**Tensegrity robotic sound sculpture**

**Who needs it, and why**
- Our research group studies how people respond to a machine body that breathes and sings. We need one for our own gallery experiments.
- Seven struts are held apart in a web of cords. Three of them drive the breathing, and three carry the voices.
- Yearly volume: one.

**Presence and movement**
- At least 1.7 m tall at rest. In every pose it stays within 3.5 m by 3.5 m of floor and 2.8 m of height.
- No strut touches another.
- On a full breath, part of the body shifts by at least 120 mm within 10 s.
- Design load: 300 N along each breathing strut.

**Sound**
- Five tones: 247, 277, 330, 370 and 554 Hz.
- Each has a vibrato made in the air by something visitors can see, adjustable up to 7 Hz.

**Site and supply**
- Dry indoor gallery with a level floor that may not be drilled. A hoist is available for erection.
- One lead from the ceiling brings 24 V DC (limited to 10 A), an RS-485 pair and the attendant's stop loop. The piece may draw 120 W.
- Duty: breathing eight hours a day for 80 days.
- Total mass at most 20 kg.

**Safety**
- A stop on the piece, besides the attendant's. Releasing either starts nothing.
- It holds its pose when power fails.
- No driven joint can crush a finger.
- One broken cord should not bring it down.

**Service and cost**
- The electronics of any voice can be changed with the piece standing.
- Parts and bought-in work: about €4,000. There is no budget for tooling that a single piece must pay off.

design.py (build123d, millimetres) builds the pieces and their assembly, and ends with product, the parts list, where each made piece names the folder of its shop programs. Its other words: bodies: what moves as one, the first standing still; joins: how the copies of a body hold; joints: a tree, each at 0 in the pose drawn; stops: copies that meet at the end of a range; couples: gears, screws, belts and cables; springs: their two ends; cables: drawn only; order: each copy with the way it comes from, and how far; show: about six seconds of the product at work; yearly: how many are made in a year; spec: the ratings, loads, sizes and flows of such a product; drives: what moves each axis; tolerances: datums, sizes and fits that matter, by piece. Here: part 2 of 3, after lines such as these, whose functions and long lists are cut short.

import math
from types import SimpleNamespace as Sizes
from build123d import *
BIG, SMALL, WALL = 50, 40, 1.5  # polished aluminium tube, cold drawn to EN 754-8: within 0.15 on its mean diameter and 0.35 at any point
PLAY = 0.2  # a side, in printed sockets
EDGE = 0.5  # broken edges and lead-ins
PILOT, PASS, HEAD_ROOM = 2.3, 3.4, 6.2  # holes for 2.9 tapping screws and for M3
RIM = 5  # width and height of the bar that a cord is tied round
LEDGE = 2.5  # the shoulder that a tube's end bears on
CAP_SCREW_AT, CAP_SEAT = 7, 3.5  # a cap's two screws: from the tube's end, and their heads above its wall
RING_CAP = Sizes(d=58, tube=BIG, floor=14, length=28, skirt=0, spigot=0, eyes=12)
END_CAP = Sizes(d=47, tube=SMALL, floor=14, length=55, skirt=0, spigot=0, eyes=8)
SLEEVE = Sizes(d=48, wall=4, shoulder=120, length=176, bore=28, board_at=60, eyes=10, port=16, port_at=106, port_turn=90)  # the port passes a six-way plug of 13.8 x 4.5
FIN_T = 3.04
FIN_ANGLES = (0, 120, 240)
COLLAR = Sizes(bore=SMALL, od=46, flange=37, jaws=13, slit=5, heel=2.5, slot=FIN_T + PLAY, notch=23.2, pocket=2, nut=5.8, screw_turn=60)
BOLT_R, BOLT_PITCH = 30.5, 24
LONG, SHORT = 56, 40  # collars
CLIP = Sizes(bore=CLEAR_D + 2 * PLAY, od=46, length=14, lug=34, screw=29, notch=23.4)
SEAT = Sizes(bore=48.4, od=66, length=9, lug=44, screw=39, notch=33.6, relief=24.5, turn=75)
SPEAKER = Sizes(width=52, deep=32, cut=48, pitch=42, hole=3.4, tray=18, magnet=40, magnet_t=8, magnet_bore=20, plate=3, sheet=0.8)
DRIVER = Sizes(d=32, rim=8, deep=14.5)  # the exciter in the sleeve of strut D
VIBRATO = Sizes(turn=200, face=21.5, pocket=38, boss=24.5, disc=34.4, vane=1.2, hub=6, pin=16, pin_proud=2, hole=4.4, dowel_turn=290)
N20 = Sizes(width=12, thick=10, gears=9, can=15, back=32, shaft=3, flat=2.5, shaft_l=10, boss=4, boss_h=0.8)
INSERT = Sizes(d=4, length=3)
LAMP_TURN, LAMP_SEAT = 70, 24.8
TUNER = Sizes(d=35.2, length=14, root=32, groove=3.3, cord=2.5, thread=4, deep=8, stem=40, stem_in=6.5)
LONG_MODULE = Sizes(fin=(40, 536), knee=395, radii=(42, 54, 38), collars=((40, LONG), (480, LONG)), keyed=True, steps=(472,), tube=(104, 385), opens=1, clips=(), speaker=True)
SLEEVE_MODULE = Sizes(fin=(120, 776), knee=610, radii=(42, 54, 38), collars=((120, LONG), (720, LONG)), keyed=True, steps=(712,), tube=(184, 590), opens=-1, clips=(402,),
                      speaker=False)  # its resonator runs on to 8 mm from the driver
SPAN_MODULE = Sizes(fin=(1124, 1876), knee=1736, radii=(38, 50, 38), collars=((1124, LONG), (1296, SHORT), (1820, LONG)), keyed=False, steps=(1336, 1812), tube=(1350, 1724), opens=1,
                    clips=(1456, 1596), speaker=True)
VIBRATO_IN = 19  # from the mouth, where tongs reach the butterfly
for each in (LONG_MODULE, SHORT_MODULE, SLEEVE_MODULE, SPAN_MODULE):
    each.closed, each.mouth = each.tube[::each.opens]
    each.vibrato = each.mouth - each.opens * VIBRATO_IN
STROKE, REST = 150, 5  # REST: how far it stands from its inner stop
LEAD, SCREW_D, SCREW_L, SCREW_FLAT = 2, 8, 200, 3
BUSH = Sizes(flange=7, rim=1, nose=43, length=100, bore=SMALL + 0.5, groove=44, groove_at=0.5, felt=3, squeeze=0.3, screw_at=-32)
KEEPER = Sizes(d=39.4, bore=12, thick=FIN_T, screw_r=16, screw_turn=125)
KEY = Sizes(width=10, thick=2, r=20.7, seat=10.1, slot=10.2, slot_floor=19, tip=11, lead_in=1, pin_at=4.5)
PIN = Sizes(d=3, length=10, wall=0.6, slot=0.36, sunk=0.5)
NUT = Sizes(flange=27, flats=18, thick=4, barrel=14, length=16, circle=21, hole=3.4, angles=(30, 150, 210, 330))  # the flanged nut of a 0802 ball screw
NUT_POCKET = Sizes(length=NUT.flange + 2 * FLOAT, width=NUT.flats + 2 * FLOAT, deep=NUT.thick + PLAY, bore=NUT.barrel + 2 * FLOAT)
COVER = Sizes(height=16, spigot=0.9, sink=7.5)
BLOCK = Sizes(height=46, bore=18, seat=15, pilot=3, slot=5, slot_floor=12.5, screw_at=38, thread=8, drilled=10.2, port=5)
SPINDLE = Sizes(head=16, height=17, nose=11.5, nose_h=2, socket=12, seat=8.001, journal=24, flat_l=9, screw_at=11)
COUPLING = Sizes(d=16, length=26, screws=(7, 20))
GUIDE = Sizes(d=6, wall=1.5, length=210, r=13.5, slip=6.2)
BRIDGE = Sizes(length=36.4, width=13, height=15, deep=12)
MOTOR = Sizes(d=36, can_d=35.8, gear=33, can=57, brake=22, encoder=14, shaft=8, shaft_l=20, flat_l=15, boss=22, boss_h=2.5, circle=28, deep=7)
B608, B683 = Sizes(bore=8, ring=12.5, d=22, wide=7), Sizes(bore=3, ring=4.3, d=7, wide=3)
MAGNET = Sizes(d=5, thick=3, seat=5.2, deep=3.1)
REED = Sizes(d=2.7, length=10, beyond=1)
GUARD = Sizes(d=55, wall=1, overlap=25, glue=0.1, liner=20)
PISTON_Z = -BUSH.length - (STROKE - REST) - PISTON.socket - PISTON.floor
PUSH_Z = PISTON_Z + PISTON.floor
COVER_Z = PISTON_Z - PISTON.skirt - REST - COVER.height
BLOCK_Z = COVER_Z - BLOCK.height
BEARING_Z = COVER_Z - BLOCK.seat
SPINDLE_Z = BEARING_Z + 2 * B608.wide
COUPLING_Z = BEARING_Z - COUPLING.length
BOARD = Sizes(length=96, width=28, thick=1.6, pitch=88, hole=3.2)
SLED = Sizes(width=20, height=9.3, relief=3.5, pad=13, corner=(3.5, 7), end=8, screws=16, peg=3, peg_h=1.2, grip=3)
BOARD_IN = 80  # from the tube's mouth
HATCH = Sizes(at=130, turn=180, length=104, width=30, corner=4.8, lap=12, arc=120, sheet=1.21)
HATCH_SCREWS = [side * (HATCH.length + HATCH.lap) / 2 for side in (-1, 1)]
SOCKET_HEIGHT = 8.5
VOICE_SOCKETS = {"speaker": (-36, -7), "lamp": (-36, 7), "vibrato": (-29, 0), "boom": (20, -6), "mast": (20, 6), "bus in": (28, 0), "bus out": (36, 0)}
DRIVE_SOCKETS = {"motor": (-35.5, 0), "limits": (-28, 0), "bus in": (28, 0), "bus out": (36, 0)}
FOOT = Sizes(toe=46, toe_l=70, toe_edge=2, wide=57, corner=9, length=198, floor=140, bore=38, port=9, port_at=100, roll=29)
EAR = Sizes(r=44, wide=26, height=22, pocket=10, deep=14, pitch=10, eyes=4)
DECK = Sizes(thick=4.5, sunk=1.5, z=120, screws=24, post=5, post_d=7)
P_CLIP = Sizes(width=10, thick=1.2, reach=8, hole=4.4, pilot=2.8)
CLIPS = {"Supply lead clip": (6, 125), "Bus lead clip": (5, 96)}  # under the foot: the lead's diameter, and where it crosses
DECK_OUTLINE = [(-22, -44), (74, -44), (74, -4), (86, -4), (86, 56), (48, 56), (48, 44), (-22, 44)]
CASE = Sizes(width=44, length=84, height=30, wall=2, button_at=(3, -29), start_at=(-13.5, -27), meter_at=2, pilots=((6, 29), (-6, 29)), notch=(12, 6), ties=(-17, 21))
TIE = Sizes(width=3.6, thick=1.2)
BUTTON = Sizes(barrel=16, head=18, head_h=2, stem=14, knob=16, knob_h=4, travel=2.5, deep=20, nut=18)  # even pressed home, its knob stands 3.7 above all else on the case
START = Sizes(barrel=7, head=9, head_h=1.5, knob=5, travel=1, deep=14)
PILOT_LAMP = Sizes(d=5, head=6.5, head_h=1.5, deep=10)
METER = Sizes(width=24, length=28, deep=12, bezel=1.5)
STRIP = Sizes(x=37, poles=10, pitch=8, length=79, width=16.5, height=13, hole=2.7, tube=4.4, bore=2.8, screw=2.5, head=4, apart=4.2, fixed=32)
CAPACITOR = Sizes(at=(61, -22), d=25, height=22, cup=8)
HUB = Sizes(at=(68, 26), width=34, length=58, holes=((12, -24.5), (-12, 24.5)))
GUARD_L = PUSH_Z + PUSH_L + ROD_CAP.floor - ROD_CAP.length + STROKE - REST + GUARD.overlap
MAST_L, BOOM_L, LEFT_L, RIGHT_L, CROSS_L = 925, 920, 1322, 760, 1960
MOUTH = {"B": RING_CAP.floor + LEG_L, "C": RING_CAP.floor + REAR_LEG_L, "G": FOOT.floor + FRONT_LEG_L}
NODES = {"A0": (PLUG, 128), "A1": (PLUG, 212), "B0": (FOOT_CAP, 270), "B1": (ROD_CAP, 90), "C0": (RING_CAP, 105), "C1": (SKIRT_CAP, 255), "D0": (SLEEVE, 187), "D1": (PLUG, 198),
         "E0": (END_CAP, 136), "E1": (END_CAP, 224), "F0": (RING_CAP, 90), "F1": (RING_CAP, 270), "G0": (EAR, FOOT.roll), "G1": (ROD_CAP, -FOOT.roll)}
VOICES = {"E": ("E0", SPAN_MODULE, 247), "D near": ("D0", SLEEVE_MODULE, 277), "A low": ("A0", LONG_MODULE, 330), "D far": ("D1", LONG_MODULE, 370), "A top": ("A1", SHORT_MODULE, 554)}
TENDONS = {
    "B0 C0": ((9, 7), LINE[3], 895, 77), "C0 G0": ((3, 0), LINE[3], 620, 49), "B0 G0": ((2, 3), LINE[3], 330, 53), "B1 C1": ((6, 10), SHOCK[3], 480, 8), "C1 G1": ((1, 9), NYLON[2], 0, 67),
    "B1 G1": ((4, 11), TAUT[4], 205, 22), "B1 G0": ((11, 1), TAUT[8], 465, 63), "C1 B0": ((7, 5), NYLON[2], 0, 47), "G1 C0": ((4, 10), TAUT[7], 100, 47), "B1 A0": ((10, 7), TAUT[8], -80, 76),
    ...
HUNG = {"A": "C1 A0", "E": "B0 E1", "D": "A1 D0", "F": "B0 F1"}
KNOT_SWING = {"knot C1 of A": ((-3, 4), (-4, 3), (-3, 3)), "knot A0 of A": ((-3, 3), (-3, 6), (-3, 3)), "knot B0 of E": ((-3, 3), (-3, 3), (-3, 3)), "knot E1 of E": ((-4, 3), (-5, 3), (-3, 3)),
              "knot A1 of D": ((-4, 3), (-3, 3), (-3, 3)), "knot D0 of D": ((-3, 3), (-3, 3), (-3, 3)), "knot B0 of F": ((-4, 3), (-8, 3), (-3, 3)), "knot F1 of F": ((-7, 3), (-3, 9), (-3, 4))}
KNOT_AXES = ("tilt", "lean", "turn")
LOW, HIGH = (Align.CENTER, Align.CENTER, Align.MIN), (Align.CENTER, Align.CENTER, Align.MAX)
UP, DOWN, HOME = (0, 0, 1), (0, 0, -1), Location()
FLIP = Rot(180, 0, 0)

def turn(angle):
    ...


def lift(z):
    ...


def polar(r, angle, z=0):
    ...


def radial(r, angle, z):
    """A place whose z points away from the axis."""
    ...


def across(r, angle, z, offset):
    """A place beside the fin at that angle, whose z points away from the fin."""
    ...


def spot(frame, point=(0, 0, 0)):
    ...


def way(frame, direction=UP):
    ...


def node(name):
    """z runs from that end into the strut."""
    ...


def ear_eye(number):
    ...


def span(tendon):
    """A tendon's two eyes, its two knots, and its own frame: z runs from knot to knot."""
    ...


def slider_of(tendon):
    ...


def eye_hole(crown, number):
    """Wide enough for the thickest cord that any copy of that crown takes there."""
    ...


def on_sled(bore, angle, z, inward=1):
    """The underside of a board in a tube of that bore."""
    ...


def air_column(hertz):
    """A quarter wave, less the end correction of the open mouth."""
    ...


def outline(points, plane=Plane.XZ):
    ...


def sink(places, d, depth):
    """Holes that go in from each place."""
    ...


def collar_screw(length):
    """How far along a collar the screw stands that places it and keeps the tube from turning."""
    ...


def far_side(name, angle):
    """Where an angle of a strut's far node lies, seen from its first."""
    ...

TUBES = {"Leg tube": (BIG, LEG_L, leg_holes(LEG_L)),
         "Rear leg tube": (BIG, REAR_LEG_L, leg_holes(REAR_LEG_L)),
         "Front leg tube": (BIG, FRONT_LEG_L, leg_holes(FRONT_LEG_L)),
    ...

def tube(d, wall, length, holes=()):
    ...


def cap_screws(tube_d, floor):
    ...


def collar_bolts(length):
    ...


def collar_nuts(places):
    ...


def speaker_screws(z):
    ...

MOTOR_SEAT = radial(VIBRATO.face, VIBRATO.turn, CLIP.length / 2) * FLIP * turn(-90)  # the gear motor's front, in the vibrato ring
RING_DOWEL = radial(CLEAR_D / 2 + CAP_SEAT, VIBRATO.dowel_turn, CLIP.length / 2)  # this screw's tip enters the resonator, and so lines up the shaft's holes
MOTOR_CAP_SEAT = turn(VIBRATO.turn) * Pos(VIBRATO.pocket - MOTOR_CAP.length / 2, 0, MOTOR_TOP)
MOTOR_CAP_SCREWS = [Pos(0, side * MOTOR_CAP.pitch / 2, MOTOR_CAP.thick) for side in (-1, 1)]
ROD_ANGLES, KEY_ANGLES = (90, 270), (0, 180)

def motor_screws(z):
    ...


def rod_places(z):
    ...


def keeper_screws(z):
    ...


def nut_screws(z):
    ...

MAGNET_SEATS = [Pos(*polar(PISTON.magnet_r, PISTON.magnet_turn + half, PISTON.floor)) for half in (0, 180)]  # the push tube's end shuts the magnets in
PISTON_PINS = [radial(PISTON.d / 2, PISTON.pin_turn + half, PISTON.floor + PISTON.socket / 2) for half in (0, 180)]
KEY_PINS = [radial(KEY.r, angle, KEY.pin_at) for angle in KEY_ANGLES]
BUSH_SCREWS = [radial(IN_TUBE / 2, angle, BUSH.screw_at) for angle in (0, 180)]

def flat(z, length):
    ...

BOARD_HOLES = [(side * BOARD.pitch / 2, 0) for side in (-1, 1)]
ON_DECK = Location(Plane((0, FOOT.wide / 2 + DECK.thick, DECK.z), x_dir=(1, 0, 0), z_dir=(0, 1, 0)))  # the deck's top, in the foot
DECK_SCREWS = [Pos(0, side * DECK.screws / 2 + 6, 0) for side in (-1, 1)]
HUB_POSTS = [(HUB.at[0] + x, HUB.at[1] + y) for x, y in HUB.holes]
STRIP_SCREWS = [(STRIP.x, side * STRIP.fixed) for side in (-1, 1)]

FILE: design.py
def clip_seat(name):
    return Location(Plane((0, -FOOT.wide / 2, CLIPS[name][1]), x_dir=DOWN, z_dir=(0, -1, 0)))


def clip_screw(name, height):
    return clip_seat(name) * Pos(CLIPS[name][0] / 2 + P_CLIP.reach, 0, height)


def make_foot():
    """The socket of the front leg, with a round, open toe, two ears for the cords and a flat for the deck."""
    seat, ledge = BIG / 2 + PLAY, FOOT.bore / 2
    with BuildPart() as part:
        with BuildSketch(Plane.XY.offset(FOOT.toe_l)):
            RectangleRounded(FOOT.wide, FOOT.wide, FOOT.corner)
        extrude(amount=FOOT.length - FOOT.toe_l)
        envelope = FOOT.wide
        revolve(outline([(0, 0), (envelope, 0), (envelope, FOOT.length), (0, FOOT.length)])
                - outline([(FOOT.toe / 2, FOOT.toe_l), (envelope, FOOT.toe_l), (envelope, FOOT.toe_l + 1.2 * (envelope - FOOT.toe / 2))]), Axis.Z, mode=Mode.INTERSECT)  # taper to the toe
        revolve(outline([(0, 0), (FOOT.toe / 2 - FOOT.toe_edge, 0), (FOOT.toe / 2, FOOT.toe_edge), (FOOT.toe / 2, FOOT.toe_l), (0, FOOT.toe_l)]), Axis.Z)
        root, under = FOOT.wide / 2, FOOT.length - EAR.height
        extrude(outline([(-EAR.r, FOOT.length), (-EAR.r, under), (-root, under - EAR.r + root), (root, under - EAR.r + root), (EAR.r, under), (EAR.r, FOOT.length)]), EAR.wide / 2, both=True)
        for half in (0, 180):
            with Locations(turn(half) * Pos(EAR.r - RIM, 0, FOOT.length)):
                Box(EAR.pocket, EAR.wide - 6, EAR.deep, align=(Align.MAX, Align.CENTER, Align.MAX), mode=Mode.SUBTRACT)
        for k in range(EAR.eyes):
            d = eye_hole(EAR, k)
            sink([ear_eye(k) * Pos(RIM / 2, 0, -(RIM + d) / 2) * Rot(0, 90, 0)], d, RIM + 1)
        revolve(outline([(0, 0), (ledge, 0), (ledge, FOOT.floor), (seat, FOOT.floor), (seat, FOOT.length - EDGE), (seat + EDGE, FOOT.length), (0, FOOT.length)]), Axis.Z, mode=Mode.SUBTRACT)
        sink([radial(root, angle, FOOT.floor + CAP_SCREW_AT) for angle in (0, 180)], INSERT.d, RIM + 1)
        sink([clip_screw(name, 0) for name in CLIPS], P_CLIP.pilot, root - ledge + 1)
        with BuildSketch(Plane.YZ):  # the cable's way in, with a roof that prints without support
            with Locations((0, FOOT.port_at)):
                Circle(FOOT.port / 2)
                Rectangle(FOOT.port / 2, FOOT.port / 2, rotation=45, align=Align.MIN)
        extrude(amount=root, mode=Mode.SUBTRACT)
        sink([ON_DECK * place for place in DECK_SCREWS], PILOT, DECK.thick + root - ledge + 1)
        half, deep = TIE.width / 2 + 0.7, TIE.thick + 0.4
        for z in (DECK.z - y for y in CASE.ties):  # the ties pass under the deck
            extrude(outline([(root, z - half), (root, z + half + deep), (root - deep, z + half), (root - deep, z - half)], Plane.YZ), root, both=True, mode=Mode.SUBTRACT)
    return part.part


def make_deck():
    """The shelf for switch case, terminal strip, capacitor and hub board"""
    with BuildPart() as part:
        extrude(outline(DECK_OUTLINE, Plane.XY), -DECK.thick)
        with Locations(*HUB_POSTS):
            Cylinder(DECK.post_d / 2, DECK.post, align=LOW)
        with Locations(CAPACITOR.at):
            Cylinder(CAPACITOR.d / 2 + 2, CAPACITOR.cup, align=LOW)
            Cylinder(CAPACITOR.d / 2 + 0.1, CAPACITOR.cup, align=LOW, mode=Mode.SUBTRACT)
        with BuildSketch():  # a kerb that locates the case
            inside = (CASE.width - 2 * (CASE.wall + PLAY), CASE.length - 2 * (CASE.wall + PLAY))
            Rectangle(*inside)
            Rectangle(inside[0] - 4, inside[1] - 4, mode=Mode.SUBTRACT)
            Rectangle(CASE.notch[0], CASE.length, mode=Mode.SUBTRACT)
        extrude(amount=2)
        with Locations(*[(CASE.width / 2, y) for y in CASE.ties]):
            Box(TIE.thick + 1, TIE.width + 1.4, DECK.thick, align=(Align.MIN, Align.CENTER, Align.MAX), mode=Mode.SUBTRACT)
        sink(DECK_SCREWS, PASS, DECK.thick)
        sink(DECK_SCREWS, HEAD_ROOM, DECK.sunk)
        sink([Pos(*at, DECK.post) for at in HUB_POSTS], PILOT, DECK.post + DECK.thick)
        sink([Pos(*at, 0) for at in STRIP_SCREWS], 2.9, DECK.thick)
    return part.part


def make_switch_case():
    with BuildPart() as part:
        Box(CASE.width, CASE.length, CASE.height, align=LOW)
        fillet(part.edges().filter_by(Axis.Z), CASE.wall)
        chamfer(part.edges().group_by(Axis.Z)[-1], EDGE)
        Box(CASE.width - 2 * CASE.wall, CASE.length - 2 * CASE.wall, CASE.height - CASE.wall, align=LOW, mode=Mode.SUBTRACT)
        for places, d in (([CASE.button_at], BUTTON.barrel), ([CASE.start_at], START.barrel), (CASE.pilots, PILOT_LAMP.d)):
            sink([Pos(*at, CASE.height) for at in places], d + 2 * PLAY, CASE.wall)
        with Locations((0, CASE.meter_at, CASE.height)):
            Box(METER.width + 0.3, METER.length + 0.3, CASE.wall, align=HIGH, mode=Mode.SUBTRACT)
        with Locations((0, CASE.length / 2, 0)):
            Box(CASE.notch[0], 4 * CASE.wall, CASE.notch[1], align=LOW, mode=Mode.SUBTRACT)
    return part.part


# ================================================================ bought parts
def screw(d, length, head, height, key, crown=0.3):
    """Cap, button and pan heads; the origin lies under the head."""
    with BuildPart() as part:
        revolve(outline([(0, -length), (0.38 * d, -length), (d / 2, 0.12 * d - length), (d / 2, 0), (head / 2, 0), (head / 2, height - crown), (head / 2 - crown, height), (0, height)]), Axis.Z)
        with BuildSketch(Plane.XY.offset(height)):
            RegularPolygon(key / 2, 6, major_radius=False)
        extrude(amount=-0.55 * height, mode=Mode.SUBTRACT)
    return part.part


def make_tapping_screw(d, length):
    head, height = 1.9 * d, 0.83 * d
    with BuildPart() as part:
        revolve(outline([(0, -length), (0.1 * d, -length), (d / 2, 0.8 * d - length), (d / 2, 0), (head / 2, 0), (head / 2, 0.58 * height), (0.33 * head, height), (0, height)]), Axis.Z)
        with Locations(lift(height), lift(height) * turn(90)):
            Box(0.5 * head, 0.2 * d, height / 2, align=HIGH, mode=Mode.SUBTRACT)
    return part.part


def make_spring_pin():
    with BuildPart() as part:
        Cylinder(PIN.d / 2, PIN.length, align=HIGH)
        chamfer(part.edges().filter_by(GeomType.CIRCLE), PIN.wall / 2)
        sink([HOME], PIN.d - 2 * PIN.wall, PIN.length)
        Box(PIN.d, PIN.slot, PIN.length, align=(Align.MIN, Align.CENTER, Align.MAX), mode=Mode.SUBTRACT)
    return part.part


def make_p_clip(d):
    """The lead runs along y, above the origin; the screw stands at +x."""
    t, hole = P_CLIP.thick, d / 2 + P_CLIP.reach
    with BuildPart() as part:
        with BuildSketch(Plane.XZ):
            with Locations((0, d / 2 + t)):
                Circle(d / 2 + t)
            Rectangle(hole + P_CLIP.width / 2, 2 * t, align=Align.MIN)  # its two legs, drawn shut
            with Locations((0, d / 2 + t)):
                Circle(d / 2, mode=Mode.SUBTRACT)
        extrude(amount=P_CLIP.width / 2, both=True)
        fillet(part.edges().filter_by(Axis.Z).group_by(Axis.X)[-1], 0.4 * P_CLIP.width)
        sink([Pos(hole, 0, 2 * t)], P_CLIP.hole, 2 * t)
    return part.part


def make_set_screw(d, length):
    with BuildPart() as part:
        Cylinder(d / 2, length, align=HIGH)
        chamfer(part.edges().sort_by(Axis.Z)[0], 0.12 * d)
        with BuildSketch():
            RegularPolygon(d / 4, 6, major_radius=False)
        extrude(amount=-1.5, mode=Mode.SUBTRACT)
    return part.part


def make_lock_nut():
    with BuildPart() as part:
        with BuildSketch():
            RegularPolygon(5.5 / 2, 6, major_radius=False)
        extrude(amount=2.4)
        Cylinder(2.6, 4, align=LOW)
        sink([lift(4)], 3, 4)
    return part.part


def make_strip_nut():
    with BuildPart() as part:
        with BuildSketch():
            RegularPolygon(5 / 2, 6, major_radius=False)
            Circle(2.5 / 2, mode=Mode.SUBTRACT)
        extrude(amount=2)
    return part.part


def make_insert(length):
    with BuildPart() as part:
        Cylinder(INSERT.d / 2, length, align=HIGH)
        sink([HOME], 3, length)
    return part.part


def make_inner_ring(bearing):
    return tube(bearing.ring, (bearing.ring - bearing.bore) / 2, bearing.wide)


def make_outer_ring(bearing):
    return tube(bearing.d, (bearing.d - bearing.ring - 0.1) / 2, bearing.wide)


def make_round(d, length, edge=0.2):
    """Pins, magnets and capsules."""
    with BuildPart() as part:
        Cylinder(d / 2, length, align=LOW)
        chamfer(part.edges().filter_by(GeomType.CIRCLE), edge)
    return part.part


def make_o_ring():
    with BuildPart() as part:
        Torus((TUNER.root + TUNER.cord) / 2, TUNER.cord / 2)
    return part.part


def make_lamp():
    with BuildPart() as part:
        Cylinder(1.9, 1, align=LOW)
        Cylinder(1.5, 5.16, align=LOW)
        fillet(part.edges().sort_by(Axis.Z)[-1], 1.4)
        with GridLocations(2.5, 1, 2, 1):
            Box(0.5, 0.5, 4, align=HIGH)
    return part.part


def make_speaker_frame():
    s = SPEAKER
    mouth, floor = s.cut / 2 - 1.5, s.cut / 2 - 2
    with BuildPart() as part:
        revolve(outline([(0, -s.tray), (floor, -s.tray), (mouth + 0.9, 0), (mouth + 0.9, s.sheet), (mouth, s.sheet), (floor - 0.9, s.sheet - s.tray), (0, s.sheet - s.tray)]), Axis.Z)
        with PolarLocations((mouth + floor) / 2, 4):
            with Locations((0, 0, -0.48 * s.tray)):
                Box(12, 0.42 * s.cut, s.tray / 2, mode=Mode.SUBTRACT)  # windows behind the cone
        with BuildSketch():
            with BuildSketch(mode=Mode.PRIVATE) as rounds:
                Circle(s.width / 2)
                with GridLocations(s.pitch, s.pitch, 2, 2):
                    Circle(s.hole)
            make_hull(rounds.sketch.edges())
            Circle(mouth, mode=Mode.SUBTRACT)
            with GridLocations(s.pitch, s.pitch, 2, 2):
                Circle(s.hole / 2, mode=Mode.SUBTRACT)
        extrude(amount=s.sheet)
        with Locations((0, 0, -s.tray), (0, 0, -s.tray - s.plate - s.magnet_t)):
            Cylinder(s.magnet / 2 - 1, s.plate, align=HIGH)
        with Locations((0, 0, -s.tray)):
            Cylinder(s.magnet_bore / 2 - 2, s.deep - s.tray, align=HIGH)  # the pole
    return part.part


def make_speaker_magnet():
    s = SPEAKER
    with BuildPart() as part:
        with Locations((0, 0, -s.tray - s.plate)):
            Cylinder(s.magnet / 2, s.magnet_t, align=HIGH)
            Cylinder(s.magnet_bore / 2, s.magnet_t, align=HIGH, mode=Mode.SUBTRACT)
        chamfer(part.edges().filter_by(GeomType.CIRCLE), EDGE)
    return part.part


def make_speaker_cone():
    s = SPEAKER
    mouth, coil, low, roll = s.cut / 2 - 1.5, s.magnet_bore / 2 - 1.4, 2.5 - s.tray, 0.08 * s.width
    with BuildPart() as part:
        with BuildSketch(Plane.XZ):  # edge, half-round roll, cone and dust cap
            with BuildLine():
                for z in (s.sheet, s.sheet + 0.4):
                    Line((mouth + 1.5, z), (mouth - 0.5, z))
                    ThreePointArc((mouth - 0.5, z), (mouth - 0.5 - roll / 2, z + 0.35 * roll), (mouth - 0.5 - roll, z))
                    Line((mouth - 0.5 - roll, z), (coil, low + z))
                    ThreePointArc((coil, low + z), (coil / 2, low + z + 0.26 * coil), (0, low + z + 0.35 * coil))
                Line((mouth + 1.5, s.sheet), (mouth + 1.5, s.sheet + 0.4))
                Line((0, low + 0.35 * coil + s.sheet), (0, low + 0.35 * coil + s.sheet + 0.4))
            make_face()
        revolve(axis=Axis.Z)
        with BuildSketch(Plane.XY.offset(s.sheet)):  # the card ring that holds the edge down
            Circle(s.width / 2 - 0.5)
            Circle(mouth + 0.5, mode=Mode.SUBTRACT)
            with GridLocations(s.pitch, s.pitch, 2, 2):
                Circle(s.hole, mode=Mode.SUBTRACT)
        extrude(amount=1.2)
    return part.part


def make_speaker_terminals():
    s = SPEAKER
    inner, behind = s.magnet / 2 - 0.9, (Align.CENTER, Align.MAX, Align.MAX)
    with BuildPart() as part:
        with Locations((0, -inner, -s.tray)):
            Box(10, 2.8, 1, align=behind)
        with Locations((-3, -inner, -s.tray - 1), (3, -inner, -s.tray - 1)):
            Box(2.4, s.cut / 2 - 0.8 - inner, 0.5, align=behind)
    return part.part


def make_small_driver():
    r = DRIVER.d / 2
    with BuildPart() as part:
        revolve(outline([(0, 3), (4, 4), (r - 4, 1), (r - 3, 0), (r - 2, 1), (r - 2, 0), (r, 0), (r, DRIVER.rim), (r - 4, DRIVER.rim), (r - 4, DRIVER.deep), (0, DRIVER.deep)]), Axis.Z)
    return part.part


def make_vibrato_motor():
    m = N20
    end = -m.gears - m.can
    with BuildPart() as part:
        Box(m.width, m.thick, 1.5, align=HIGH)  # the gearbox's two plates
        with Locations((0, 0, 1 - m.gears)):
            Box(m.width, m.thick, 1, align=HIGH)
        with Locations((m.width / 2 - 1.1, 1.1 - m.thick / 2, -0.5), (1.1 - m.width / 2, m.thick / 2 - 1.1, -0.5)):
            Cylinder(1, m.gears - 1, align=HIGH)  # posts between them
        with Locations((-1.8, -1.8, 0.8 - m.gears)):
            Cylinder(2.9, 3.2, align=LOW)  # a middle gear
        Cylinder(m.boss / 2, m.boss_h, align=LOW)
        Cylinder(m.shaft / 2 + 0.03, 4, mode=Mode.SUBTRACT)
        with GridLocations(9, 1, 2, 1):
            Cylinder(0.8, 4, mode=Mode.SUBTRACT)
        with BuildSketch(Plane.XY.offset(-m.gears)):
            Circle(m.width / 2)
            Rectangle(m.width + 1, m.thick, mode=Mode.INTERSECT)
        extrude(amount=-m.can)
        with Locations((0, 0, end)):
            Cylinder(2.5, 1, align=HIGH)  # rear bearing
        with Locations((-4, 0, end), (4, 0, end)):
            Box(0.4, 1.8, 3, align=HIGH)  # terminals
        with Locations((0, 0, end - 2)):
            Box(m.width, m.thick, 1, align=HIGH)  # the encoder's board
            Cylinder(0.5, 4, align=HIGH)
        with Locations((0, 0, -m.back)):
            Cylinder(3.8, 3, align=LOW)  # its magnet
    return part.part


def make_vibrato_shaft():
    m = N20
    with BuildPart() as part:
        with Locations((0, 0, -4.5)):
            Cylinder(m.shaft / 2, m.shaft_l + 4.5, align=LOW)
        with Locations((0, m.flat - m.shaft / 2, m.boss_h + 0.2)):
            Box(m.shaft, m.shaft, m.shaft_l, align=(Align.CENTER, Align.MIN, Align.MIN), mode=Mode.SUBTRACT)
        with BuildSketch(Plane.XY.offset(-4.5)):  # the last gear
            Circle(3.3)
            with PolarLocations(3.5, 22):
                Rectangle(0.9, 0.5)
        extrude(amount=2.8)
    return part.part


def make_gear_motor():
    m = MOTOR
    with BuildPart() as part:
        Cylinder(m.d / 2, m.gear, align=HIGH)
        chamfer(part.edges().filter_by(GeomType.CIRCLE), 0.4)
        Cylinder(m.boss / 2, m.boss_h, align=LOW)
        with Locations((0, 0, -m.gear)):
            Cylinder(m.can_d / 2, m.can, align=HIGH)
            Cylinder(0.48 * m.can_d, m.can + m.brake, align=HIGH)
            Cylinder(0.45 * m.can_d, m.can + m.brake + m.encoder, align=HIGH)  # the encoder under its cap
        with Locations((0, 0, -m.gear - m.can - m.brake - m.encoder)):
            Box(19, 5, 4.5, align=HIGH)  # eight-way socket
        sink(motor_screws(0), 3, m.deep)
        sink([lift(m.boss_h)], m.shaft + 0.2, m.boss_h + m.deep)
    return part.part


def make_gear_motor_shaft():
    m = MOTOR
    with BuildPart() as part:
        with Locations((0, 0, -m.deep)):
            Cylinder(m.shaft / 2, m.shaft_l + m.deep, align=LOW)
        chamfer(part.edges().sort_by(Axis.Z)[-1], 0.4)
        flat(m.shaft_l - m.flat_l, m.flat_l)
    return part.part


def make_ball_screw():
    with BuildPart() as part:
        Cylinder(SCREW_D / 2, SCREW_L, align=LOW)
        chamfer(part.edges().filter_by(GeomType.CIRCLE), 0.8)
        flat(2, SPINDLE.socket - 3)
    return part.part


def make_ball_nut():
    with BuildPart() as part:
        with BuildSketch():
            Circle(NUT.flange / 2)
            Rectangle(NUT.flange, NUT.flats, mode=Mode.INTERSECT)
        extrude(amount=-NUT.thick)
        Cylinder(NUT.barrel / 2, NUT.length - NUT.thick, align=LOW)
        chamfer(part.edges().sort_by(Axis.Z)[-1], 0.8)
        sink([lift(NUT.length - NUT.thick)], SCREW_D + 0.1, NUT.length)
        sink(nut_screws(0), NUT.hole, NUT.thick)
    return part.part


def make_cable_tie():
    wide, high = CASE.width, CASE.height + DECK.thick
    with BuildPart() as part:
        with BuildSketch(Plane.XZ):
            with Locations((0, high / 2 - DECK.thick)):
                RectangleRounded(wide + 2 * TIE.thick, high + 2 * TIE.thick, TIE.thick)
                Rectangle(wide, high, mode=Mode.SUBTRACT)
        extrude(amount=TIE.width / 2, both=True)
        with Locations((-wide / 2, 0, CASE.height / 2)):
            Box(4.6, 6.2, 6.4, align=(Align.MAX, Align.CENTER, Align.CENTER))  # the ratchet head
    return part.part


def make_stop_switch():
    b = BUTTON
    with BuildPart() as part:
        Cylinder(b.head / 2, b.head_h, align=LOW)
        Cylinder(b.barrel / 2, 10, align=HIGH)
        Cylinder(b.barrel / 2 - 1, b.deep, align=HIGH)
        with Locations(lift(-b.deep)), GridLocations(8, 6, 2, 2):
            Box(0.5, 2.8, 3, align=HIGH)
        sink([lift(b.head_h)], b.stem + 0.2, 3 + b.travel)
    return part.part


def make_stop_button():
    """A small mushroom head, for a palm or a shoe."""
    b = BUTTON
    with BuildPart() as part:
        Cylinder(b.stem / 2, 3 + b.travel + PLAY, align=LOW)
        with Locations(lift(3 + b.travel + PLAY)):
            Cylinder(b.knob / 2, b.knob_h, align=LOW)
        fillet(part.edges().sort_by(Axis.Z)[-1], b.knob_h - 1)
    return part.part


def make_stop_switch_nut():
    with BuildPart() as part:
        with BuildSketch():
            RegularPolygon(BUTTON.nut / 2, 6, major_radius=False)
            Circle(BUTTON.barrel / 2 + 0.04, mode=Mode.SUBTRACT)
        extrude(amount=-3)
    return part.part


def make_start_switch():
    b = START
    with BuildPart() as part:
        Cylinder(b.head / 2, b.head_h, align=LOW)
        Cylinder(b.barrel / 2, b.deep, align=HIGH)
        with Locations(lift(-b.deep)), GridLocations(4, 1, 2, 1):
            Box(0.5, 2, 3, align=HIGH)
        sink([lift(b.head_h)], b.knob + 0.2, 2 + b.travel)
    return part.part


def make_pilot_lamp():
    p = PILOT_LAMP
    with BuildPart() as part:
        Cylinder(p.head / 2, p.head_h, align=LOW)
        fillet(part.edges().sort_by(Axis.Z)[-1], 1)
        Cylinder(p.d / 2, p.deep, align=HIGH)
        with Locations(lift(-p.deep)), GridLocations(2.5, 1, 2, 1):
            Box(0.5, 0.5, 3, align=HIGH)
    return part.part


def make_meter():
    with BuildPart() as part:
        Box(METER.width, METER.length, METER.deep, align=HIGH)
        Box(METER.width + 2 * METER.bezel, METER.length + 2 * METER.bezel, METER.bezel, align=LOW)
        with Locations((0, 0, METER.bezel)):
            Box(METER.width - 6, METER.length - 4, EDGE, align=HIGH, mode=Mode.SUBTRACT)  # its window
    return part.part


def make_capacitor():
    with BuildPart() as part:
        Cylinder(CAPACITOR.d / 2, CAPACITOR.height, align=LOW)
        fillet(part.edges().sort_by(Axis.Z)[-1], 1.5)
        with Locations((-5, 0, CAPACITOR.height), (5, 0, CAPACITOR.height)):
            Box(0.8, 2, 4, align=LOW)
    return part.part


def make_strip_housing():
    s = STRIP
    mid = 1.2 + s.tube / 2
    with BuildPart() as part:
        Box(s.length - 2, s.hole + 2.4, 2.5, align=LOW)  # the web that joins the poles
        with GridLocations(s.pitch, 1, s.poles, 1):
            Box(s.pitch - 1, s.width, mid + s.tube / 2 + 0.8, align=LOW)
            with Locations((0, -s.apart), (0, s.apart)):
                Cylinder(s.head / 2 + 1.05, s.height, align=LOW)
            with Locations((0, -s.apart, mid), (0, s.apart, mid)):
                Cylinder(s.screw / 2 + 0.5, s.height, align=LOW, mode=Mode.SUBTRACT)
                with Locations((0, 0, s.tube / 2)):
                    Cylinder(s.head / 2 + 0.25, s.height, align=LOW, mode=Mode.SUBTRACT)
            with Locations(Location((0, 0, mid), (90, 0, 0))):
                Cylinder(s.tube / 2 + 0.03, s.width + 1, mode=Mode.SUBTRACT)
        with GridLocations(s.pitch, 1, s.poles - 1, 1):
            Cylinder(s.hole / 2, s.height, align=LOW, mode=Mode.SUBTRACT)
    return part.part


def make_strip_tubes():
    s = STRIP
    mid = 1.2 + s.tube / 2
    with BuildPart() as part:
        with GridLocations(s.pitch, 1, s.poles, 1):
            with Locations(Location((0, 0, mid), (90, 0, 0))):
                Cylinder(s.tube / 2, s.width - 4)
                Cylinder(s.bore / 2, s.width, mode=Mode.SUBTRACT)
            with Locations((0, -s.apart, mid), (0, s.apart, mid)):
                Cylinder(s.screw / 2 + 0.03, s.height, align=LOW, mode=Mode.SUBTRACT)
    return part.part


def make_strip_screws():
    s = STRIP
    tip = 1.2 + s.tube / 2 + s.bore / 2
    with BuildPart() as part:
        with GridLocations(s.pitch, 2 * s.apart, s.poles, 2):
            with Locations((0, 0, tip)):
                Cylinder(s.screw / 2, s.height - 1.5 - tip, align=LOW)
            with Locations((0, 0, s.height - 1.5)):
                Cylinder(s.head / 2, 0.7 * s.screw, align=HIGH)
                Box(s.head + 1, 0.8, 1.8, mode=Mode.SUBTRACT)
    return part.part


# ================================================================ where each copy sits, and how it gets there
PLACES, BODIES, JOINS, JOINTS, STOPS, COUPLES, DRIVES, SPRINGS = {}, {"frame": []}, [], [], [], [], [], []
BOARDS, CROWNS = {}, {}  # each board's place; each node's copy


def body_of(name):
    """The body that a node moves with."""
    if name[0] in MOUTH:
        return "frame" if name[1] == "0" else f"{name[0]} push tube"
    return f"strut {name[0]}"


def carrier_of(tendon):
    return f"cord {tendon}" if tendon in HUNG.values() else body_of(tendon[:2])


class Bench:
    """A group that is built aside. Places and ways are given in its frame."""

    def __init__(self, name, frame, body):
        self.name, self.frame, self.body, self.steps = name, frame, body, []

    def copy(self, piece, place, body=None):
        PLACES.setdefault(piece, []).append(self.frame * place)
        name = f"{piece}-{len(PLACES[piece])}"
        BODIES.setdefault(body or self.body, []).append(name)
        return name

    def step(self, names, toward, travel):
        self.steps.append({"put": names, "from": way(self.frame, toward), "travel": travel} if self.steps else {"put": names})
        return names

    def put(self, piece, place=HOME, toward=None, travel=30, body=None):
        """One copy; it comes along its own z unless a way is given."""
        return self.step([self.copy(piece, place, body)], toward or tuple(way(place)), travel)[0]

    def each(self, piece, places, travel=15, body=None):
        return [self.put(piece, place, None, travel, body) for place in places]

    def mount(self, group, toward, travel):
        first = not self.steps
        self.steps.append({"group": group.name, "steps": group.steps})
        self.steps.append({"put": ["@" + group.name]} if first else {"put": ["@" + group.name], "from": way(self.frame, toward), "travel": travel})

    def lower(self, group, *moves):
        """It comes in by several straight moves, given from its place outward."""
        self.steps += [{"group": group.name, "steps": group.steps}, {"put": ["@" + group.name], "path": [way(self.frame, move) for move in moves]}]

    def aside(self, name, body=None):
        return Bench(f"{self.name} {name}", self.frame, body or self.body)

def fit_inserts(bench, holder, places):
    JOINS.extend([insert, holder, "press"] for insert in bench.each("Short insert", places, 10))  # knurled, and melted in with an iron


def fit_cap(bench, piece, name, guarded=False):
    cap, place = NODES[name][0], bench.frame.inverse() * node(name)
    end, screws = Bench(f"cap {name}", node(name), body_of(name)), cap_screws(cap.tube, cap.floor)
    CROWNS[name] = end.put(piece)
    fit_inserts(end, CROWNS[name], screws)
    if guarded:
        sleeve = end.put("Guard sleeve", lift(cap.length), travel=50)
        JOINS.extend([[sleeve, CROWNS[name], "glue"], [end.put("Guard liner", lift(cap.length + GUARD_L - GUARD.liner)), sleeve, "glue"]])
    bench.mount(end, tuple(way(place, DOWN)), 90 + guarded * GUARD_L)
    bench.each("Dowel screw", [place * seat for seat in screws], 20, body_of(name))


def board_on_sled(bench, name, piece, carrier, place, tail=1):
    sled = Bench(f"{name} board", bench.frame * place, bench.body)
    sled.put(carrier, turn(90 - 90 * tail))
    sled.put(piece)
    sled.each("Tapping screw", [Pos(*at, BOARD.thick) for at in BOARD_HOLES])
    BOARDS[name] = sled.frame
    return sled


def sled_screws(wall):
    return [Pos(side * SLED.screws / 2, 0, -SLED.height - wall) * FLIP for side in (-1, 1)]


def fit_board(bench, name, piece, carrier, place, wall, tail=1):
    """A board on its sled is plugged outside, slid into a tube and screwed through its wall. tail: whether the tube's mouth lies at the board's +x or its -x."""
    bench.lower(board_on_sled(bench, name, piece, carrier, place, tail), tuple(way(place, (0, 0, SLED.peg_h + LEDGE - WALL + EDGE))), tuple(way(place, (tail * (BOARD_IN + BOARD.length), 0, 0))))
    bench.each("Tapping screw", [place * seat for seat in sled_screws(wall)])


def fit_hatch(bench, voice):
    """The module's leads are drawn out of the hatch and plugged, and then the cover goes on with its board."""
    name, module, _ = VOICES[voice]
    z, angle = module.collars[-1][0] + HATCH.at, HATCH.turn if name[1] == "0" else far_side(name[0], HATCH.turn)
    end = bench.frame.inverse() * node(name)
    board, cover = end * on_sled(SMALL, angle, z), end * turn(angle) * lift(z)
    lid = board_on_sled(bench, voice, "Voice board", "Board sled", board)
    lid.put("Hatch cover", board.inverse() * cover, DOWN)
    lid.each("Tapping screw", sled_screws(HATCH.sheet))
    bench.mount(lid, tuple(way(board, DOWN)), 40)
    bench.each("Tapping screw", [cover * radial(SMALL / 2 + HATCH.sheet, 0, along) for along in HATCH_SCREWS])


def cartridge(leg, frame, push_tube):
    """Motor, thrust bearings, ball screw, piston, push tube and guide bush of one breathing drive."""
    rod, rotor = f"{leg} push tube", f"{leg} ball screw"
    bench = Bench(f"{leg} drive", frame, "frame")
    bench.put("Bearing block", lift(BLOCK_Z))
    core = bench.aside("spindle")  # the bearings are pressed on by their inner rings, and then slide into the block
    spindle = core.put("Spindle", lift(SPINDLE_Z), body=rotor)
    for z in (BEARING_Z + B608.wide, BEARING_Z):
        inner, _ = core.step([core.copy("Thrust bearing inner ring", lift(z), rotor), core.copy("Thrust bearing outer ring", lift(z))], DOWN, 30)
        JOINS.append([spindle, inner, "press"])
    bench.mount(core, UP, 50)
    lock = SCREW_FLAT + 5
    bench.put("Coupling", lift(COUPLING_Z), DOWN, 40, rotor)
    motor, shaft = bench.step([bench.copy("Gear motor", lift(BLOCK_Z)), bench.copy("Gear motor shaft", lift(BLOCK_Z), rotor)], DOWN, 30)
    bench.each("Shaft set screw with thread lock", [radial(lock, 0, COUPLING_Z + z) for z in COUPLING.screws], 30, rotor)
    cover = bench.put("Bearing cover", lift(COVER_Z))
    bench.each("Motor screw", motor_screws(COVER_Z + COVER.height - COVER.sink), 70)
    rods = []
    for place, z in zip(rod_places(0), reed_heights()):
        guide = bench.aside(f"guide {len(rods) + 1}")
        rods.append(guide.put("Guide rod", place * lift(COVER_Z)))
        JOINS.append([guide.put("Limit switch", place * lift(z - REED.length / 2), travel=GUIDE.length), rods[-1], "glue"])
        bench.mount(guide, UP, 60)
    bench.each("Small set screw with nylon patch", [radial(GUIDE.r + GUIDE.d / 2 + 4, angle, COVER_Z + COVER.height / 2) for angle in ROD_ANGLES])
    for angle, place in zip(KEY_ANGLES, KEY_PINS):
        key = bench.put("Key", turn(angle) * Pos(KEY.r, 0, COVER_Z), polar(1, angle), 15)
        pin = bench.put("Spring pin", lift(COVER_Z) * place * lift(KEY.thick), travel=15)
        JOINS.extend([pin, held, "press"] for held in (key, cover))
    carriage = bench.aside("piston", rod)
    piston = carriage.put("Piston", lift(PISTON_Z))
    lead, nut = carriage.step([carriage.copy("Ball screw", lift(SPINDLE_Z + SPINDLE.height - SPINDLE.socket), rotor), carriage.copy("Ball nut", lift(PISTON_Z))], DOWN, SCREW_L)
    keeper_z = PISTON_Z - NUT_POCKET.deep - KEEPER.thick
    carriage.put("Nut keeper", lift(keeper_z), DOWN, 40)
    carriage.each("Cap screw", [place * FLIP for place in keeper_screws(keeper_z)], 40)
    bench.mount(carriage, UP, 230)
    bench.each("Shaft set screw with thread lock", [radial(lock, 0, SPINDLE_Z + SPINDLE.screw_at)], 30, rotor)
    bench.each("Magnet", [lift(PISTON_Z) * seat * lift(-MAGNET.deep) for seat in MAGNET_SEATS], 30, rod)
    bridge = bench.put("Bridge", lift(COVER_Z + GUIDE.length - BRIDGE.deep))
    JOINS.extend([bridge, guide, "glue"] for guide in rods)
    bench.put(push_tube, lift(PUSH_Z), travel=180, body=rod)
    JOINS.extend([pin, piston, "press"] for pin in bench.each("Spring pin", [lift(PISTON_Z) * place * lift(-PIN.sunk) for place in PISTON_PINS], body=rod))
    mouth = bench.aside("bush")
    bush = mouth.put("Guide bush")
    fit_inserts(mouth, bush, [place * lift(-0.05) for place in BUSH_SCREWS])
    mouth.put("Wiper", lift(BUSH.groove_at), travel=10)
    bench.mount(mouth, UP, TUBES[push_tube][1])

    axis = {"at": frame.position, "axis": way(frame)}
    JOINTS.append({"name": f"breath {leg}", "type": "slide", "on": "frame", "moves": rod, **axis, "range": [-REST, STROKE - REST]})
    JOINTS.append({"name": f"screw {leg}", "type": "hinge", "on": "frame", "moves": rotor, "at": spot(frame, (0, 0, BEARING_Z + B608.wide)), "axis": axis["axis"]})
    COUPLES.append({"follows": f"screw {leg}", "drive": f"breath {leg}", "ratio": -360 / LEAD, "between": [lead, nut], "unit": True})
    STOPS.append({"joint": f"breath {leg}", "at": -REST, "between": [piston, cover]})
    STOPS.append({"joint": f"breath {leg}", "at": STROKE - REST, "between": [piston, bush]})
    # The web asks up to 180 N of a leg at rest and 240 N with all three out.
    # On a 2 mm lead at an efficiency of 0.9, 300 N take 0.11 N m and 0.56 A, and leave 0.7 W in the nut. The driver's limit of 0.78 A gives 450 N.
    # At that load the motor makes the 600 rpm for 20 mm/s from 21 V. The screw does not lock itself: the motor's brake holds it.
    DRIVES.append({"joint": f"breath {leg}", "by": [motor, shaft], "rated": 300, "peak": 450, "speed": 20, "brake": True})
    return bench


def reed_heights():
    magnet = PUSH_Z - MAGNET.thick / 2
    return (magnet - REST - REED.beyond, magnet + STROKE - REST + REED.beyond)


def leg(name, outer, push_tube, top_cap):
    bench = Bench(f"leg {name}", node(name + "0") * lift(MOUTH[name]), "frame")
    bench.put(outer, lift(-TUBES[outer][1]))
    bench.mount(cartridge(name, bench.frame, push_tube), UP, 500)
    bench.each("Block screw with thread lock", [radial(BIG / 2, angle, BLOCK_Z + BLOCK.screw_at) for angle in (0, 180)])
    bench.each("Small set screw with nylon patch", [radial(BIG / 2 - 0.1, angle, BUSH.screw_at) for angle in (0, 180)])  # flush, so that the guard sleeve passes them
    fit_board(bench, name, "Drive board", "Leg sled", on_sled(BIG - 2 * WALL, 270, BOARD_IN - TUBES[outer][1], -1), WALL)
    fit_cap(bench, top_cap, name + "1", guarded=push_tube == "Push tube")  # the front leg's cap stays a metre from its bush
    return bench


def fit_foot(leg_bench):
    foot = Bench("foot", node("G0"), "frame")
    CROWNS["G0"] = foot.put("Foot")
    fit_inserts(foot, CROWNS["G0"], cap_screws(BIG, FOOT.floor))
    for name in CLIPS:
        foot.put(name, clip_seat(name))
        foot.put("Clip screw", clip_screw(name, 2 * P_CLIP.thick))
    deck = Bench("deck", foot.frame * ON_DECK, "frame")
    plate = deck.put("Deck")
    strip = Pos(STRIP.x, 0, 0) * turn(90)
    deck.step([deck.copy(part, strip) for part in ("Terminal strip", "Terminal strip tubes", "Terminal strip screws")], UP, 20)
    deck.each("Strip screw", [Pos(*at, 1.2 + STRIP.tube + 0.8) for at in STRIP_SCREWS])
    deck.each("Strip nut", [Pos(*at, -DECK.thick) * FLIP for at in STRIP_SCREWS])
    JOINS.append([deck.put("Capacitor", Pos(*CAPACITOR.at, 0)), plate, "glue"])
    BOARDS["hub"] = deck.frame * Pos(*HUB.at, DECK.post)
    deck.put("Hub board", Pos(*HUB.at, DECK.post))
    deck.each("Tapping screw", [Pos(*at, DECK.post + BOARD.thick) for at in HUB_POSTS])
    foot.mount(deck, (0, 1, 0), 30)
    leg_bench.mount(foot, DOWN, 70)
    at = Bench("switches", deck.frame, "frame")
    case = at.put("Switch case")
    top, beside = Pos(*CASE.button_at, CASE.height), Pos(*CASE.start_at, CASE.height)
    switch, knob = at.step([at.copy("Stop switch", top), at.copy("Stop button", top * lift(BUTTON.head_h - 3), "stop button")], UP, 30)
    at.put("Stop switch nut", top * lift(-CASE.wall), DOWN, 35)
    starter, key = at.step([at.copy("Start switch", beside), at.copy("Start button", beside * lift(START.head_h - 2), "start button")], UP, 30)
    fitted = [starter, at.put("Voltmeter", Pos(0, CASE.meter_at, CASE.height)), *at.each("Pilot lamp", [Pos(*place, CASE.height) for place in CASE.pilots], 20)]
    JOINS.extend([one, case, "glue"] for one in fitted)
    JOINTS.append({"name": "start", "type": "slide", "on": "frame", "moves": "start button", "at": spot(at.frame * beside), "axis": way(at.frame, DOWN), "range": [0, START.travel],
                   "holds_by": [starter, key]})
    JOINTS.append({"name": "stop", "type": "slide", "on": "frame", "moves": "stop button", "at": spot(at.frame * top), "axis": way(at.frame, DOWN), "range": [0, BUTTON.travel],
                   "holds_by": [switch, knob]})
    foot_in_leg = lift(-MOUTH["G"])
    leg_bench.each("Dowel screw", [foot_in_leg * seat for seat in cap_screws(BIG, FOOT.floor)])
    leg_bench.each("Tapping screw", [foot_in_leg * ON_DECK * place * lift(-DECK.sunk) for place in DECK_SCREWS])
    leg_bench.mount(at, (0, 1, 0), 30)
    for y in CASE.ties:
        tie = deck.copy("Cable tie", Pos(0, y, 0))
        leg_bench.steps.append({"put": [tie], "in_place": "tied"})
        JOINS.extend([tie, held, "tie"] for held in (case, plate))


def resonator(voice, piece, frame, body):
    """The clear tube with its piston, butterfly, motor and lamp."""
    _, module, hertz = VOICES[voice]
    rotor, ring_at = f"{voice} butterfly", lift(module.vibrato - CLIP.length / 2)
    bench = Bench(f"{voice} resonator", frame, body)
    pipe = bench.put(piece, lift(module.tube[0]))
    front, back = (0, 0, module.opens), (0, 0, -module.opens)
    cradle = bench.aside("ring")
    ring = cradle.put("Vibrato ring", ring_at)
    fit_inserts(cradle, ring, [ring_at * RING_DOWEL])
    bench.mount(cradle, front, VIBRATO_IN + 20)
    bench.each("Dowel screw", [ring_at * RING_DOWEL])
    for z in module.clips[::-module.opens]:
        bench.put("Tube clip", lift(z - CLIP.length / 2), back, abs(z - module.closed) + 20)
    axle = radial(0, VIBRATO.turn, module.vibrato)
    disc = bench.put("Vibrato disc", axle, front, VIBRATO_IN + 25, rotor)
    seat = ring_at * MOTOR_SEAT
    motor, shaft = bench.step([bench.copy("Vibrato motor", seat), bench.copy("Vibrato motor shaft", seat, rotor)], polar(1, VIBRATO.turn), 35)
    JOINS.append([bench.put("Motor cap", ring_at * MOTOR_CAP_SEAT, travel=15), motor, "clamp"])
    bench.each("Tapping screw", [ring_at * MOTOR_CAP_SEAT * place for place in MOTOR_CAP_SCREWS])
    race = axle * FLIP * lift(VIBRATO.boss - B683.wide)
    pivot = bench.aside("pivot")  # the pin stands in an anvil, and the bearing is pressed over its outer end by the inner ring; then both slide into seat and butterfly
    pin = pivot.put("Vibrato pin", axle * FLIP * lift(VIBRATO.boss + VIBRATO.pin_proud - VIBRATO.pin), body=rotor)  # pliers twist it out of its drop of glue to change the butterfly; pin and bearing are then renewed
    inner, outer = pivot.step([pivot.copy("Vibrato bearing inner ring", race, rotor), pivot.copy("Vibrato bearing outer ring", race)], tuple(way(race)), 10)
    bench.mount(pivot, tuple(way(race)), 25)
    lamp = bench.put("Lamp", radial(LAMP_SEAT + 1, LAMP_TURN, module.vibrato) * FLIP, polar(1, LAMP_TURN), 10)
    JOINS.extend([[outer, ring, "glue"], [pin, inner, "press"], [pin, disc, "glue"], [lamp, ring, "glue"]])  # the bearing lies loose in its printed seat, and its pin lines it up while the glue sets
    depth = module.mouth - module.opens * air_column(hertz)
    tuner, face = bench.aside("tuner"), lift(depth) * (FLIP if module.opens > 0 else HOME)
    tuner.put("Tuning piston", face)
    seal = tuner.put("Piston O-ring", face * lift(TUNER.length / 2), travel=12)
    JOINS.append([seal, pipe, "press"])  # squeezed by a fifth, it holds by friction and can be slid
    if not module.keyed:  # no rod reaches this piston, so it keeps a stem, which pliers grip in the gap behind the resonator
        tuner.put("Tuning stem with nylon patch", face * lift(TUNER.length + TUNER.stem - TUNER.stem_in))
    bench.mount(tuner, back, abs(depth - module.closed) + 20)
    JOINTS.append({"name": f"vibrato {voice}", "type": "hinge", "on": body, "moves": rotor, "at": spot(frame * axle), "axis": way(frame * axle)})
    DRIVES.append({"joint": f"vibrato {voice}", "by": [motor, shaft], "rated": 0.01, "peak": 0.04, "speed": 1500})
    return bench


def fit_collar_screw(bench, z, length):
    bench.each("Tapping screw", [radial(COLLAR.od / 2, COLLAR.screw_turn, z + collar_screw(length))])


def fit_module(strut_bench, voice, pieces, tubes):
    """pieces: its three fins, its resonator, its plug and its collars. tubes: what each collar grips, where that is a tube."""
    name, module, _ = VOICES[voice]
    fins, pipe, plug, collars = pieces
    bench = Bench(voice, node(name), strut_bench.body)
    bench.steps = strut_bench.steps
    for (z, length), collar, gripped in zip(module.collars, collars, tubes):
        if gripped:
            toward, travel = (DOWN, LONG + 10) if z > module.knee else (UP, module.steps[0] - z + 10)
            JOINS.append([bench.put(collar, lift(z), toward, travel), gripped, "clamp"])
            fit_collar_screw(bench, z, length)
    on_edge = Location(Plane((0, -FIN_T / 2, module.fin[0]), x_dir=(0, 0, 1), z_dir=(0, 1, 0)))
    bench.put(fins[0], on_edge, (1, 0, 0), 40)
    sounder = resonator(voice, pipe, bench.frame, bench.body)
    if plug:
        end = bench.aside("end")
        CROWNS[name] = end.put(plug)
        if plug == "Sleeve plug":
            JOINS.append([end.put("Small driver", lift(SLEEVE.length) * FLIP, UP, 20), CROWNS[name], "glue"])
        JOINS.append([end.put(collars[0], lift(module.collars[0][0]), travel=90), CROWNS[name], "clamp"])
        fit_collar_screw(end, *module.collars[0])
        if plug == "Plug":
            sounder.mount(end, DOWN, 20)
        else:
            bench.mount(end, (-1, 0, 0), 60)
    bench.mount(sounder, (-1, 0, 0), 70)
    if module.speaker:
        exciter, flange = bench.aside("exciter"), lift(module.knee) * turn(SEAT.turn) * FLIP
        exciter.put("Speaker ring", lift(module.knee))
        exciter.step([exciter.copy(part, flange) for part in ("Speaker frame", "Speaker magnet", "Speaker cone", "Speaker terminals")], DOWN, 45)
        exciter.each("Tapping screw", [place * FLIP for place in speaker_screws(module.knee - SPEAKER.sheet)])
        bench.mount(exciter, (-1, 0, 0), 70)
    for fin, angle in zip(fins[1:], FIN_ANGLES[1:]):
        bench.put(fin, turn(angle) * on_edge, polar(1, angle), 40)
    rings = [(CLIP.screw, z) for z in (module.vibrato, *module.clips)] + [(SEAT.screw, module.knee + SEAT.length / 2)] * module.speaker
    bench.each("Tapping screw", [across(r, angle, z, FIN_T / 2) for r, z in rings for angle in FIN_ANGLES])
    bolts = [(angle, z + at) for z, length in module.collars for angle in FIN_ANGLES for at in collar_bolts(length)]
    bench.each("Lock nut", collar_nuts(bolts), 12)
    bench.each("Cap screw", [across(BOLT_R, angle, at, COLLAR.jaws / 2) for angle, at in bolts], 20)


def build():
    """The struts one by one, then the web."""
    legs = {"B": leg("B", "Leg tube", "Push tube", "Rod cap"), "C": leg("C", "Rear leg tube", "Push tube", "Skirted rod cap"), "G": leg("G", "Front leg tube", "Front push tube", "Rod cap")}
    fit_cap(legs["B"], "Foot cap", "B0")
    fit_cap(legs["C"], "Ring cap", "C0")
    fit_foot(legs["G"])
    a, d, e, f = (Bench(f"strut {name}", node(name + "0"), f"strut {name}") for name in "ADEF")

    mast = a.put("Mast tube", lift(LONG_MODULE.collars[-1][0]))
    fit_module(a, "A low", (("Yellow fin", "Long fin", "Long fin"), "Long resonator", "Plug", ["Long collar"] * 2), (None, mast))
    fit_module(a, "A top", (["Short fin"] * 3, "Short resonator", "Plug", ["Short collar"] * 2), (None, mast))
    fit_hatch(a, "A low")
    fit_hatch(a, "A top")

    boom = d.put("Boom tube", lift(SLEEVE_MODULE.collars[-1][0]))
    fit_module(d, "D near", (["Sleeve fin"] * 3, "Sleeve resonator", "Sleeve plug", ["Long collar"] * 2), (None, boom))
    fit_module(d, "D far", (["Long fin"] * 3, "Long resonator", "Plug", ["Black collar"] * 2), (None, boom))
    fit_hatch(d, "D far")
    fit_board(d, "D near", "Voice board", "Board sled", on_sled(SLEEVE.d - 2 * SLEEVE.wall, 180, SLEEVE.board_at, -1), SLEEVE.wall)

    right = e.put("Right span tube", lift(SPAN_MODULE.collars[-1][0]))
    fit_cap(e, "Black end cap", "E1")
    left = e.put("Left span tube", lift(END_CAP.floor), DOWN)
    fit_cap(e, "White end cap", "E0")
    fit_module(e, "E", (["Span fin"] * 3, "Span resonator", None, ("Black collar", "Short collar", "Long collar")), (left, left, right))
    fit_board(e, "E", "Voice board", "Tube sled", on_sled(SMALL - 2 * WALL, 270, SPAN_MODULE.collars[-1][0] + RIGHT_L - BOARD_IN), WALL)  # at the strut's far end, through its crown

    f.put("Cross tube", lift(RING_CAP.floor))
    fit_cap(f, "Ring cap", "F0")
    fit_cap(f, "Ring cap", "F1")

    floor = Bench("sculpture", HOME, "frame")
    for bench in (legs["G"], legs["C"], legs["B"], a, d, e, f):  # each is hung from the hoist until its cords are on
        floor.mount(bench, tuple(way(bench.frame)), 2600)
    for name, (_, cord, slider, _) in TENDONS.items():
        own, ends = span(name), name.split()
        bodies = [body_of(end) for end in ends]
        carrier = carrier_of(name)
        tendon = floor.copy(f"Tendon {name}", own.frame, carrier)
        floor.steps.append({"put": [tendon], "in_place": "tied"})
        if slider:
            runner = floor.copy(slider_of(name), own.frame * own.doubled * Location(Plane((cord.d / 2, 0, own.slider), x_dir=UP, z_dir=(1, 0, 0))), carrier)
            floor.steps.append({"put": [runner], "along": tendon})
            JOINS.append([tendon, runner, "tie"])
        if cord.elastic:
            SPRINGS.append({"copy": tendon, "from": [bodies[0], own.eyes[0].position], "to": [bodies[1], own.eyes[1].position]})
        elif carrier == "frame":
            JOINS.extend([tendon, CROWNS[end], "tie"] for end in ends)
        else:
            for end, at, on, moves in zip(ends, own.eyes, (bodies[0], carrier), (carrier, bodies[1])):
                knot = f"knot {end} of {ends[1][0]}"
                JOINTS.append({"name": knot, "type": "ball", "on": on, "moves": moves, "at": at.position, "axis": way(own.frame), "slack": True, "range": dict(zip(KNOT_AXES, KNOT_SWING[knot]))})
    return floor.steps


ORDER = build()

# ================================================================ leads and loose ends
def run(body, frame, *points):
    return [(body, spot(frame, point)) for point in points]


def lead(d, colour, *runs):
    """It passes each point in the direction midway between the way from the one before and the way to the one after."""
    points = [point for part in runs for point in part]
    ways = [((b - p).normalized() + (p - a).normalized() if 0 < k < len(points) - 1 else b - a).normalized()
            for k, (_, p) in enumerate(points) for a, b in [(points[max(k - 1, 0)][1], points[min(k + 1, len(points) - 1)][1])]]
    return {"d": d, "finish": f"{colour} rubber", "through": [[body, p, along] for (body, p), along in zip(points, ways)]}


def twin(d, colours, spread, *runs):
    """Two cores side by side. spread: from the first point to each of its terminals."""
    points = [point for part in runs for point in part]
    side, offsets = spread, [spread]
    for (_, before), (_, after) in zip(points, points[2:] + points[-1:]):
        along = (after - before).normalized()
        side = (side - along * side.dot(along)).normalized()
        offsets.append(side * (d + 0.1) / 2)
    return [lead(d, colour, [(body, p + offset * sign) for (body, p), offset in zip(points, offsets)]) for colour, sign in zip(colours, (1, -1))]


def plugged(name, socket, toward, rise=0, side=0):
    """From a socket up and away along its board, as far as the board's end."""
    body = "frame" if name in MOUTH else body_of(VOICES[name][0])
    x, y = (DRIVE_SOCKETS if name in MOUTH else VOICE_SOCKETS)[socket]
    top = BOARD.thick + SOCKET_HEIGHT
    return run(body, BOARDS[name], (x, y + side / 2, top), (x + 4 * toward, y + side / 2, top + 5 + rise / 2), (x + 14 * toward, y + side, top + 8 + rise),
               (toward * (BOARD.length / 2 + 12), y + side, top + 6 + rise))


def in_node(name, *points):
    """Points given as radius, angle and depth."""
    return run(body_of(name), node(name), *[polar(*point) for point in points])


def beside_node(name, *offsets):
    return run(body_of(name), Pos(node(name).position), *offsets)


def wound(tendon, phase, margin=90):
    """One lead of a pair that is twisted round a cord."""
    own = span(tendon)
    steps = round(6 * (own.length - 2 * margin) / TWIST.pitch)
    turns = [polar(TWIST.r, phase + 60 * k, margin + k * (own.length - 2 * margin) / steps) for k in range(steps + 1)]
    return run(carrier_of(tendon), own.frame, polar(2.5 * TWIST.r, phase - 60, margin - 30), *turns, polar(2.5 * TWIST.r, phase + 60 * steps + 60, own.length - margin + 30))


def alongside(tendon, above, margin=90):
    own = span(tendon)
    return run("frame", lift(above) * own.frame, *[(0, 0, z) for z in (margin, 2 * margin, own.length / 2, own.length - 2 * margin, own.length - margin)])


def past_exciter(voice, angle):
    """Between two fins, round the speaker and into the strut's tube."""
    name, module, _ = VOICES[voice]
    return in_node(name, (38, angle, module.knee), (35, angle, module.knee + 18), (26, angle, module.knee + 42), (11, angle, module.collars[-1][0] - 14))


def voice_leads(voice):
    """Speaker, vibrato motor and lamp."""
    name, module, _ = VOICES[voice]
    motor = in_node(name, (VIBRATO.face + N20.back + 0.5, VIBRATO.turn, module.vibrato))
    lamp = in_node(name, (LAMP_SEAT + 5.2, LAMP_TURN, module.vibrato), (LAMP_SEAT + 9, LAMP_TURN, module.vibrato))
    terminals, mouth = SEAT.turn + 90, module.collars[-1][0]
    if module.speaker:
        speaker = in_node(name, (23.5, terminals, module.knee + 19), (26, terminals, module.knee + 28), (21, terminals, module.knee + 44), (6, terminals - 30, mouth - 10))
        motor += in_node(name, (58, VIBRATO.turn, module.vibrato + 6), (50, VIBRATO.turn - 5, module.vibrato + 18)) + past_exciter(voice, VIBRATO.turn - 10)
        lamp += in_node(name, (38, LAMP_TURN, module.vibrato + 9)) + past_exciter(voice, LAMP_TURN)
    else:
        speaker = in_node(name, (5, terminals, SLEEVE.length - DRIVER.deep - 0.5), (5, terminals, SLEEVE.shoulder + 20))
        motor += in_node(name, (60, VIBRATO.turn, module.vibrato - 7), (48, VIBRATO.turn - 4, module.vibrato - 16)) + into_sleeve(188, 1)
        lamp += in_node(name, (37, LAMP_TURN, module.vibrato - 9)) + into_sleeve(SLEEVE.port_turn - 8, 0)
    if not module.keyed:  # on through the tube to its far end
        for points, angle in ((speaker, 60), (motor, 180), (lamp, 300)):
            points += in_node(name, (6, angle, mouth + 60), (6, angle, mouth + RIGHT_L / 2), (6, angle, mouth + RIGHT_L - 3 * BOARD_IN))
    reach = None if module.speaker else 2  # the sleeve's port lies beside its sockets
    return [*twin(1.2, ("black", "red"), way(node(name), polar(3, terminals + 90)), speaker, plugged(voice, "speaker", -1)[::-1]),
            lead(2.5, "black", motor, plugged(voice, "vibrato", -1, 3)[:reach][::-1]),
            *twin(1, ("white", "white"), way(node(name), (0, 0, 1.25)), lamp, plugged(voice, "lamp", -1)[:reach][::-1])]


def into_sleeve(angle, level):
    """Over the collar, round the end of the fin and in at the port; level sets the leads side by side there."""
    port, z, r = SLEEVE.port_turn, SLEEVE.port_at - 4 * level, SLEEVE.d / 2 + 3
    round_fin = [(r, angle - 10, z + 4), *[(r, at, z) for at in (135, 118)], (r - 0.5, port + 12, z)] if angle > port else [(r + 1, angle, z + 8)]
    inward = port + 8 if angle > port else angle
    return in_node("D0", *[(r, angle, at) for at in range(SLEEVE.length + 4, SLEEVE.shoulder, -14)], *round_fin, (r - 6, inward - 2, z), (r - 14, inward - 10, z))


def along_sleeve_module(angle):
    """From the boom, along the resonator and into the sleeve."""
    module = SLEEVE_MODULE
    return in_node("D0", (6, 180, module.collars[-1][0] + 70), (8, angle, module.collars[-1][0] - 20), (25, angle, module.tube[1] + 10), (27, angle, module.clips[0]),
                   (28, angle, module.vibrato + 12)) + into_sleeve(angle, -1)


def drive_leads(name):
    """The motor with its brake and encoder, and the two limit switches, whose leads run down inside the guide rods."""
    frame, tail = node(name + "0") * lift(MOUTH[name]), BLOCK_Z - MOTOR.gear - MOTOR.can - MOTOR.brake - MOTOR.encoder - 5
    leads = [lead(4.5, "black", run("frame", frame, (0, 0, tail), (0, 0, tail - 20)), plugged(name, "motor", -1)[::-1])]
    for angle, z, side in zip(ROD_ANGLES, reed_heights(), (-5, 5)):
        way_down = [(GUIDE.r, z - REED.length / 2 - 0.3), (GUIDE.r, COVER_Z + 4), (GUIDE.r + 0.5, COVER_Z - 4), (20.7, BLOCK_Z + 12), (20.7, BLOCK_Z - 10), (20.7, tail + 12), (20.7, tail), (10, tail - 35), (8, tail - 90)]
        leads += twin(1, ("white", "white"), way(frame, (0.6, 0, 0)), run("frame", frame, *[polar(r, angle, at) for r, at in way_down]), plugged(name, "limits", -1, 4, side)[::-1])
    return leads


def through_crown(name, side, outside):
    """Out of a tube through the open end of its cap, and round to the side."""
    return run(body_of(name), node(name), (0, side, 20), (0, side, 6)) + beside_node(name, *outside)
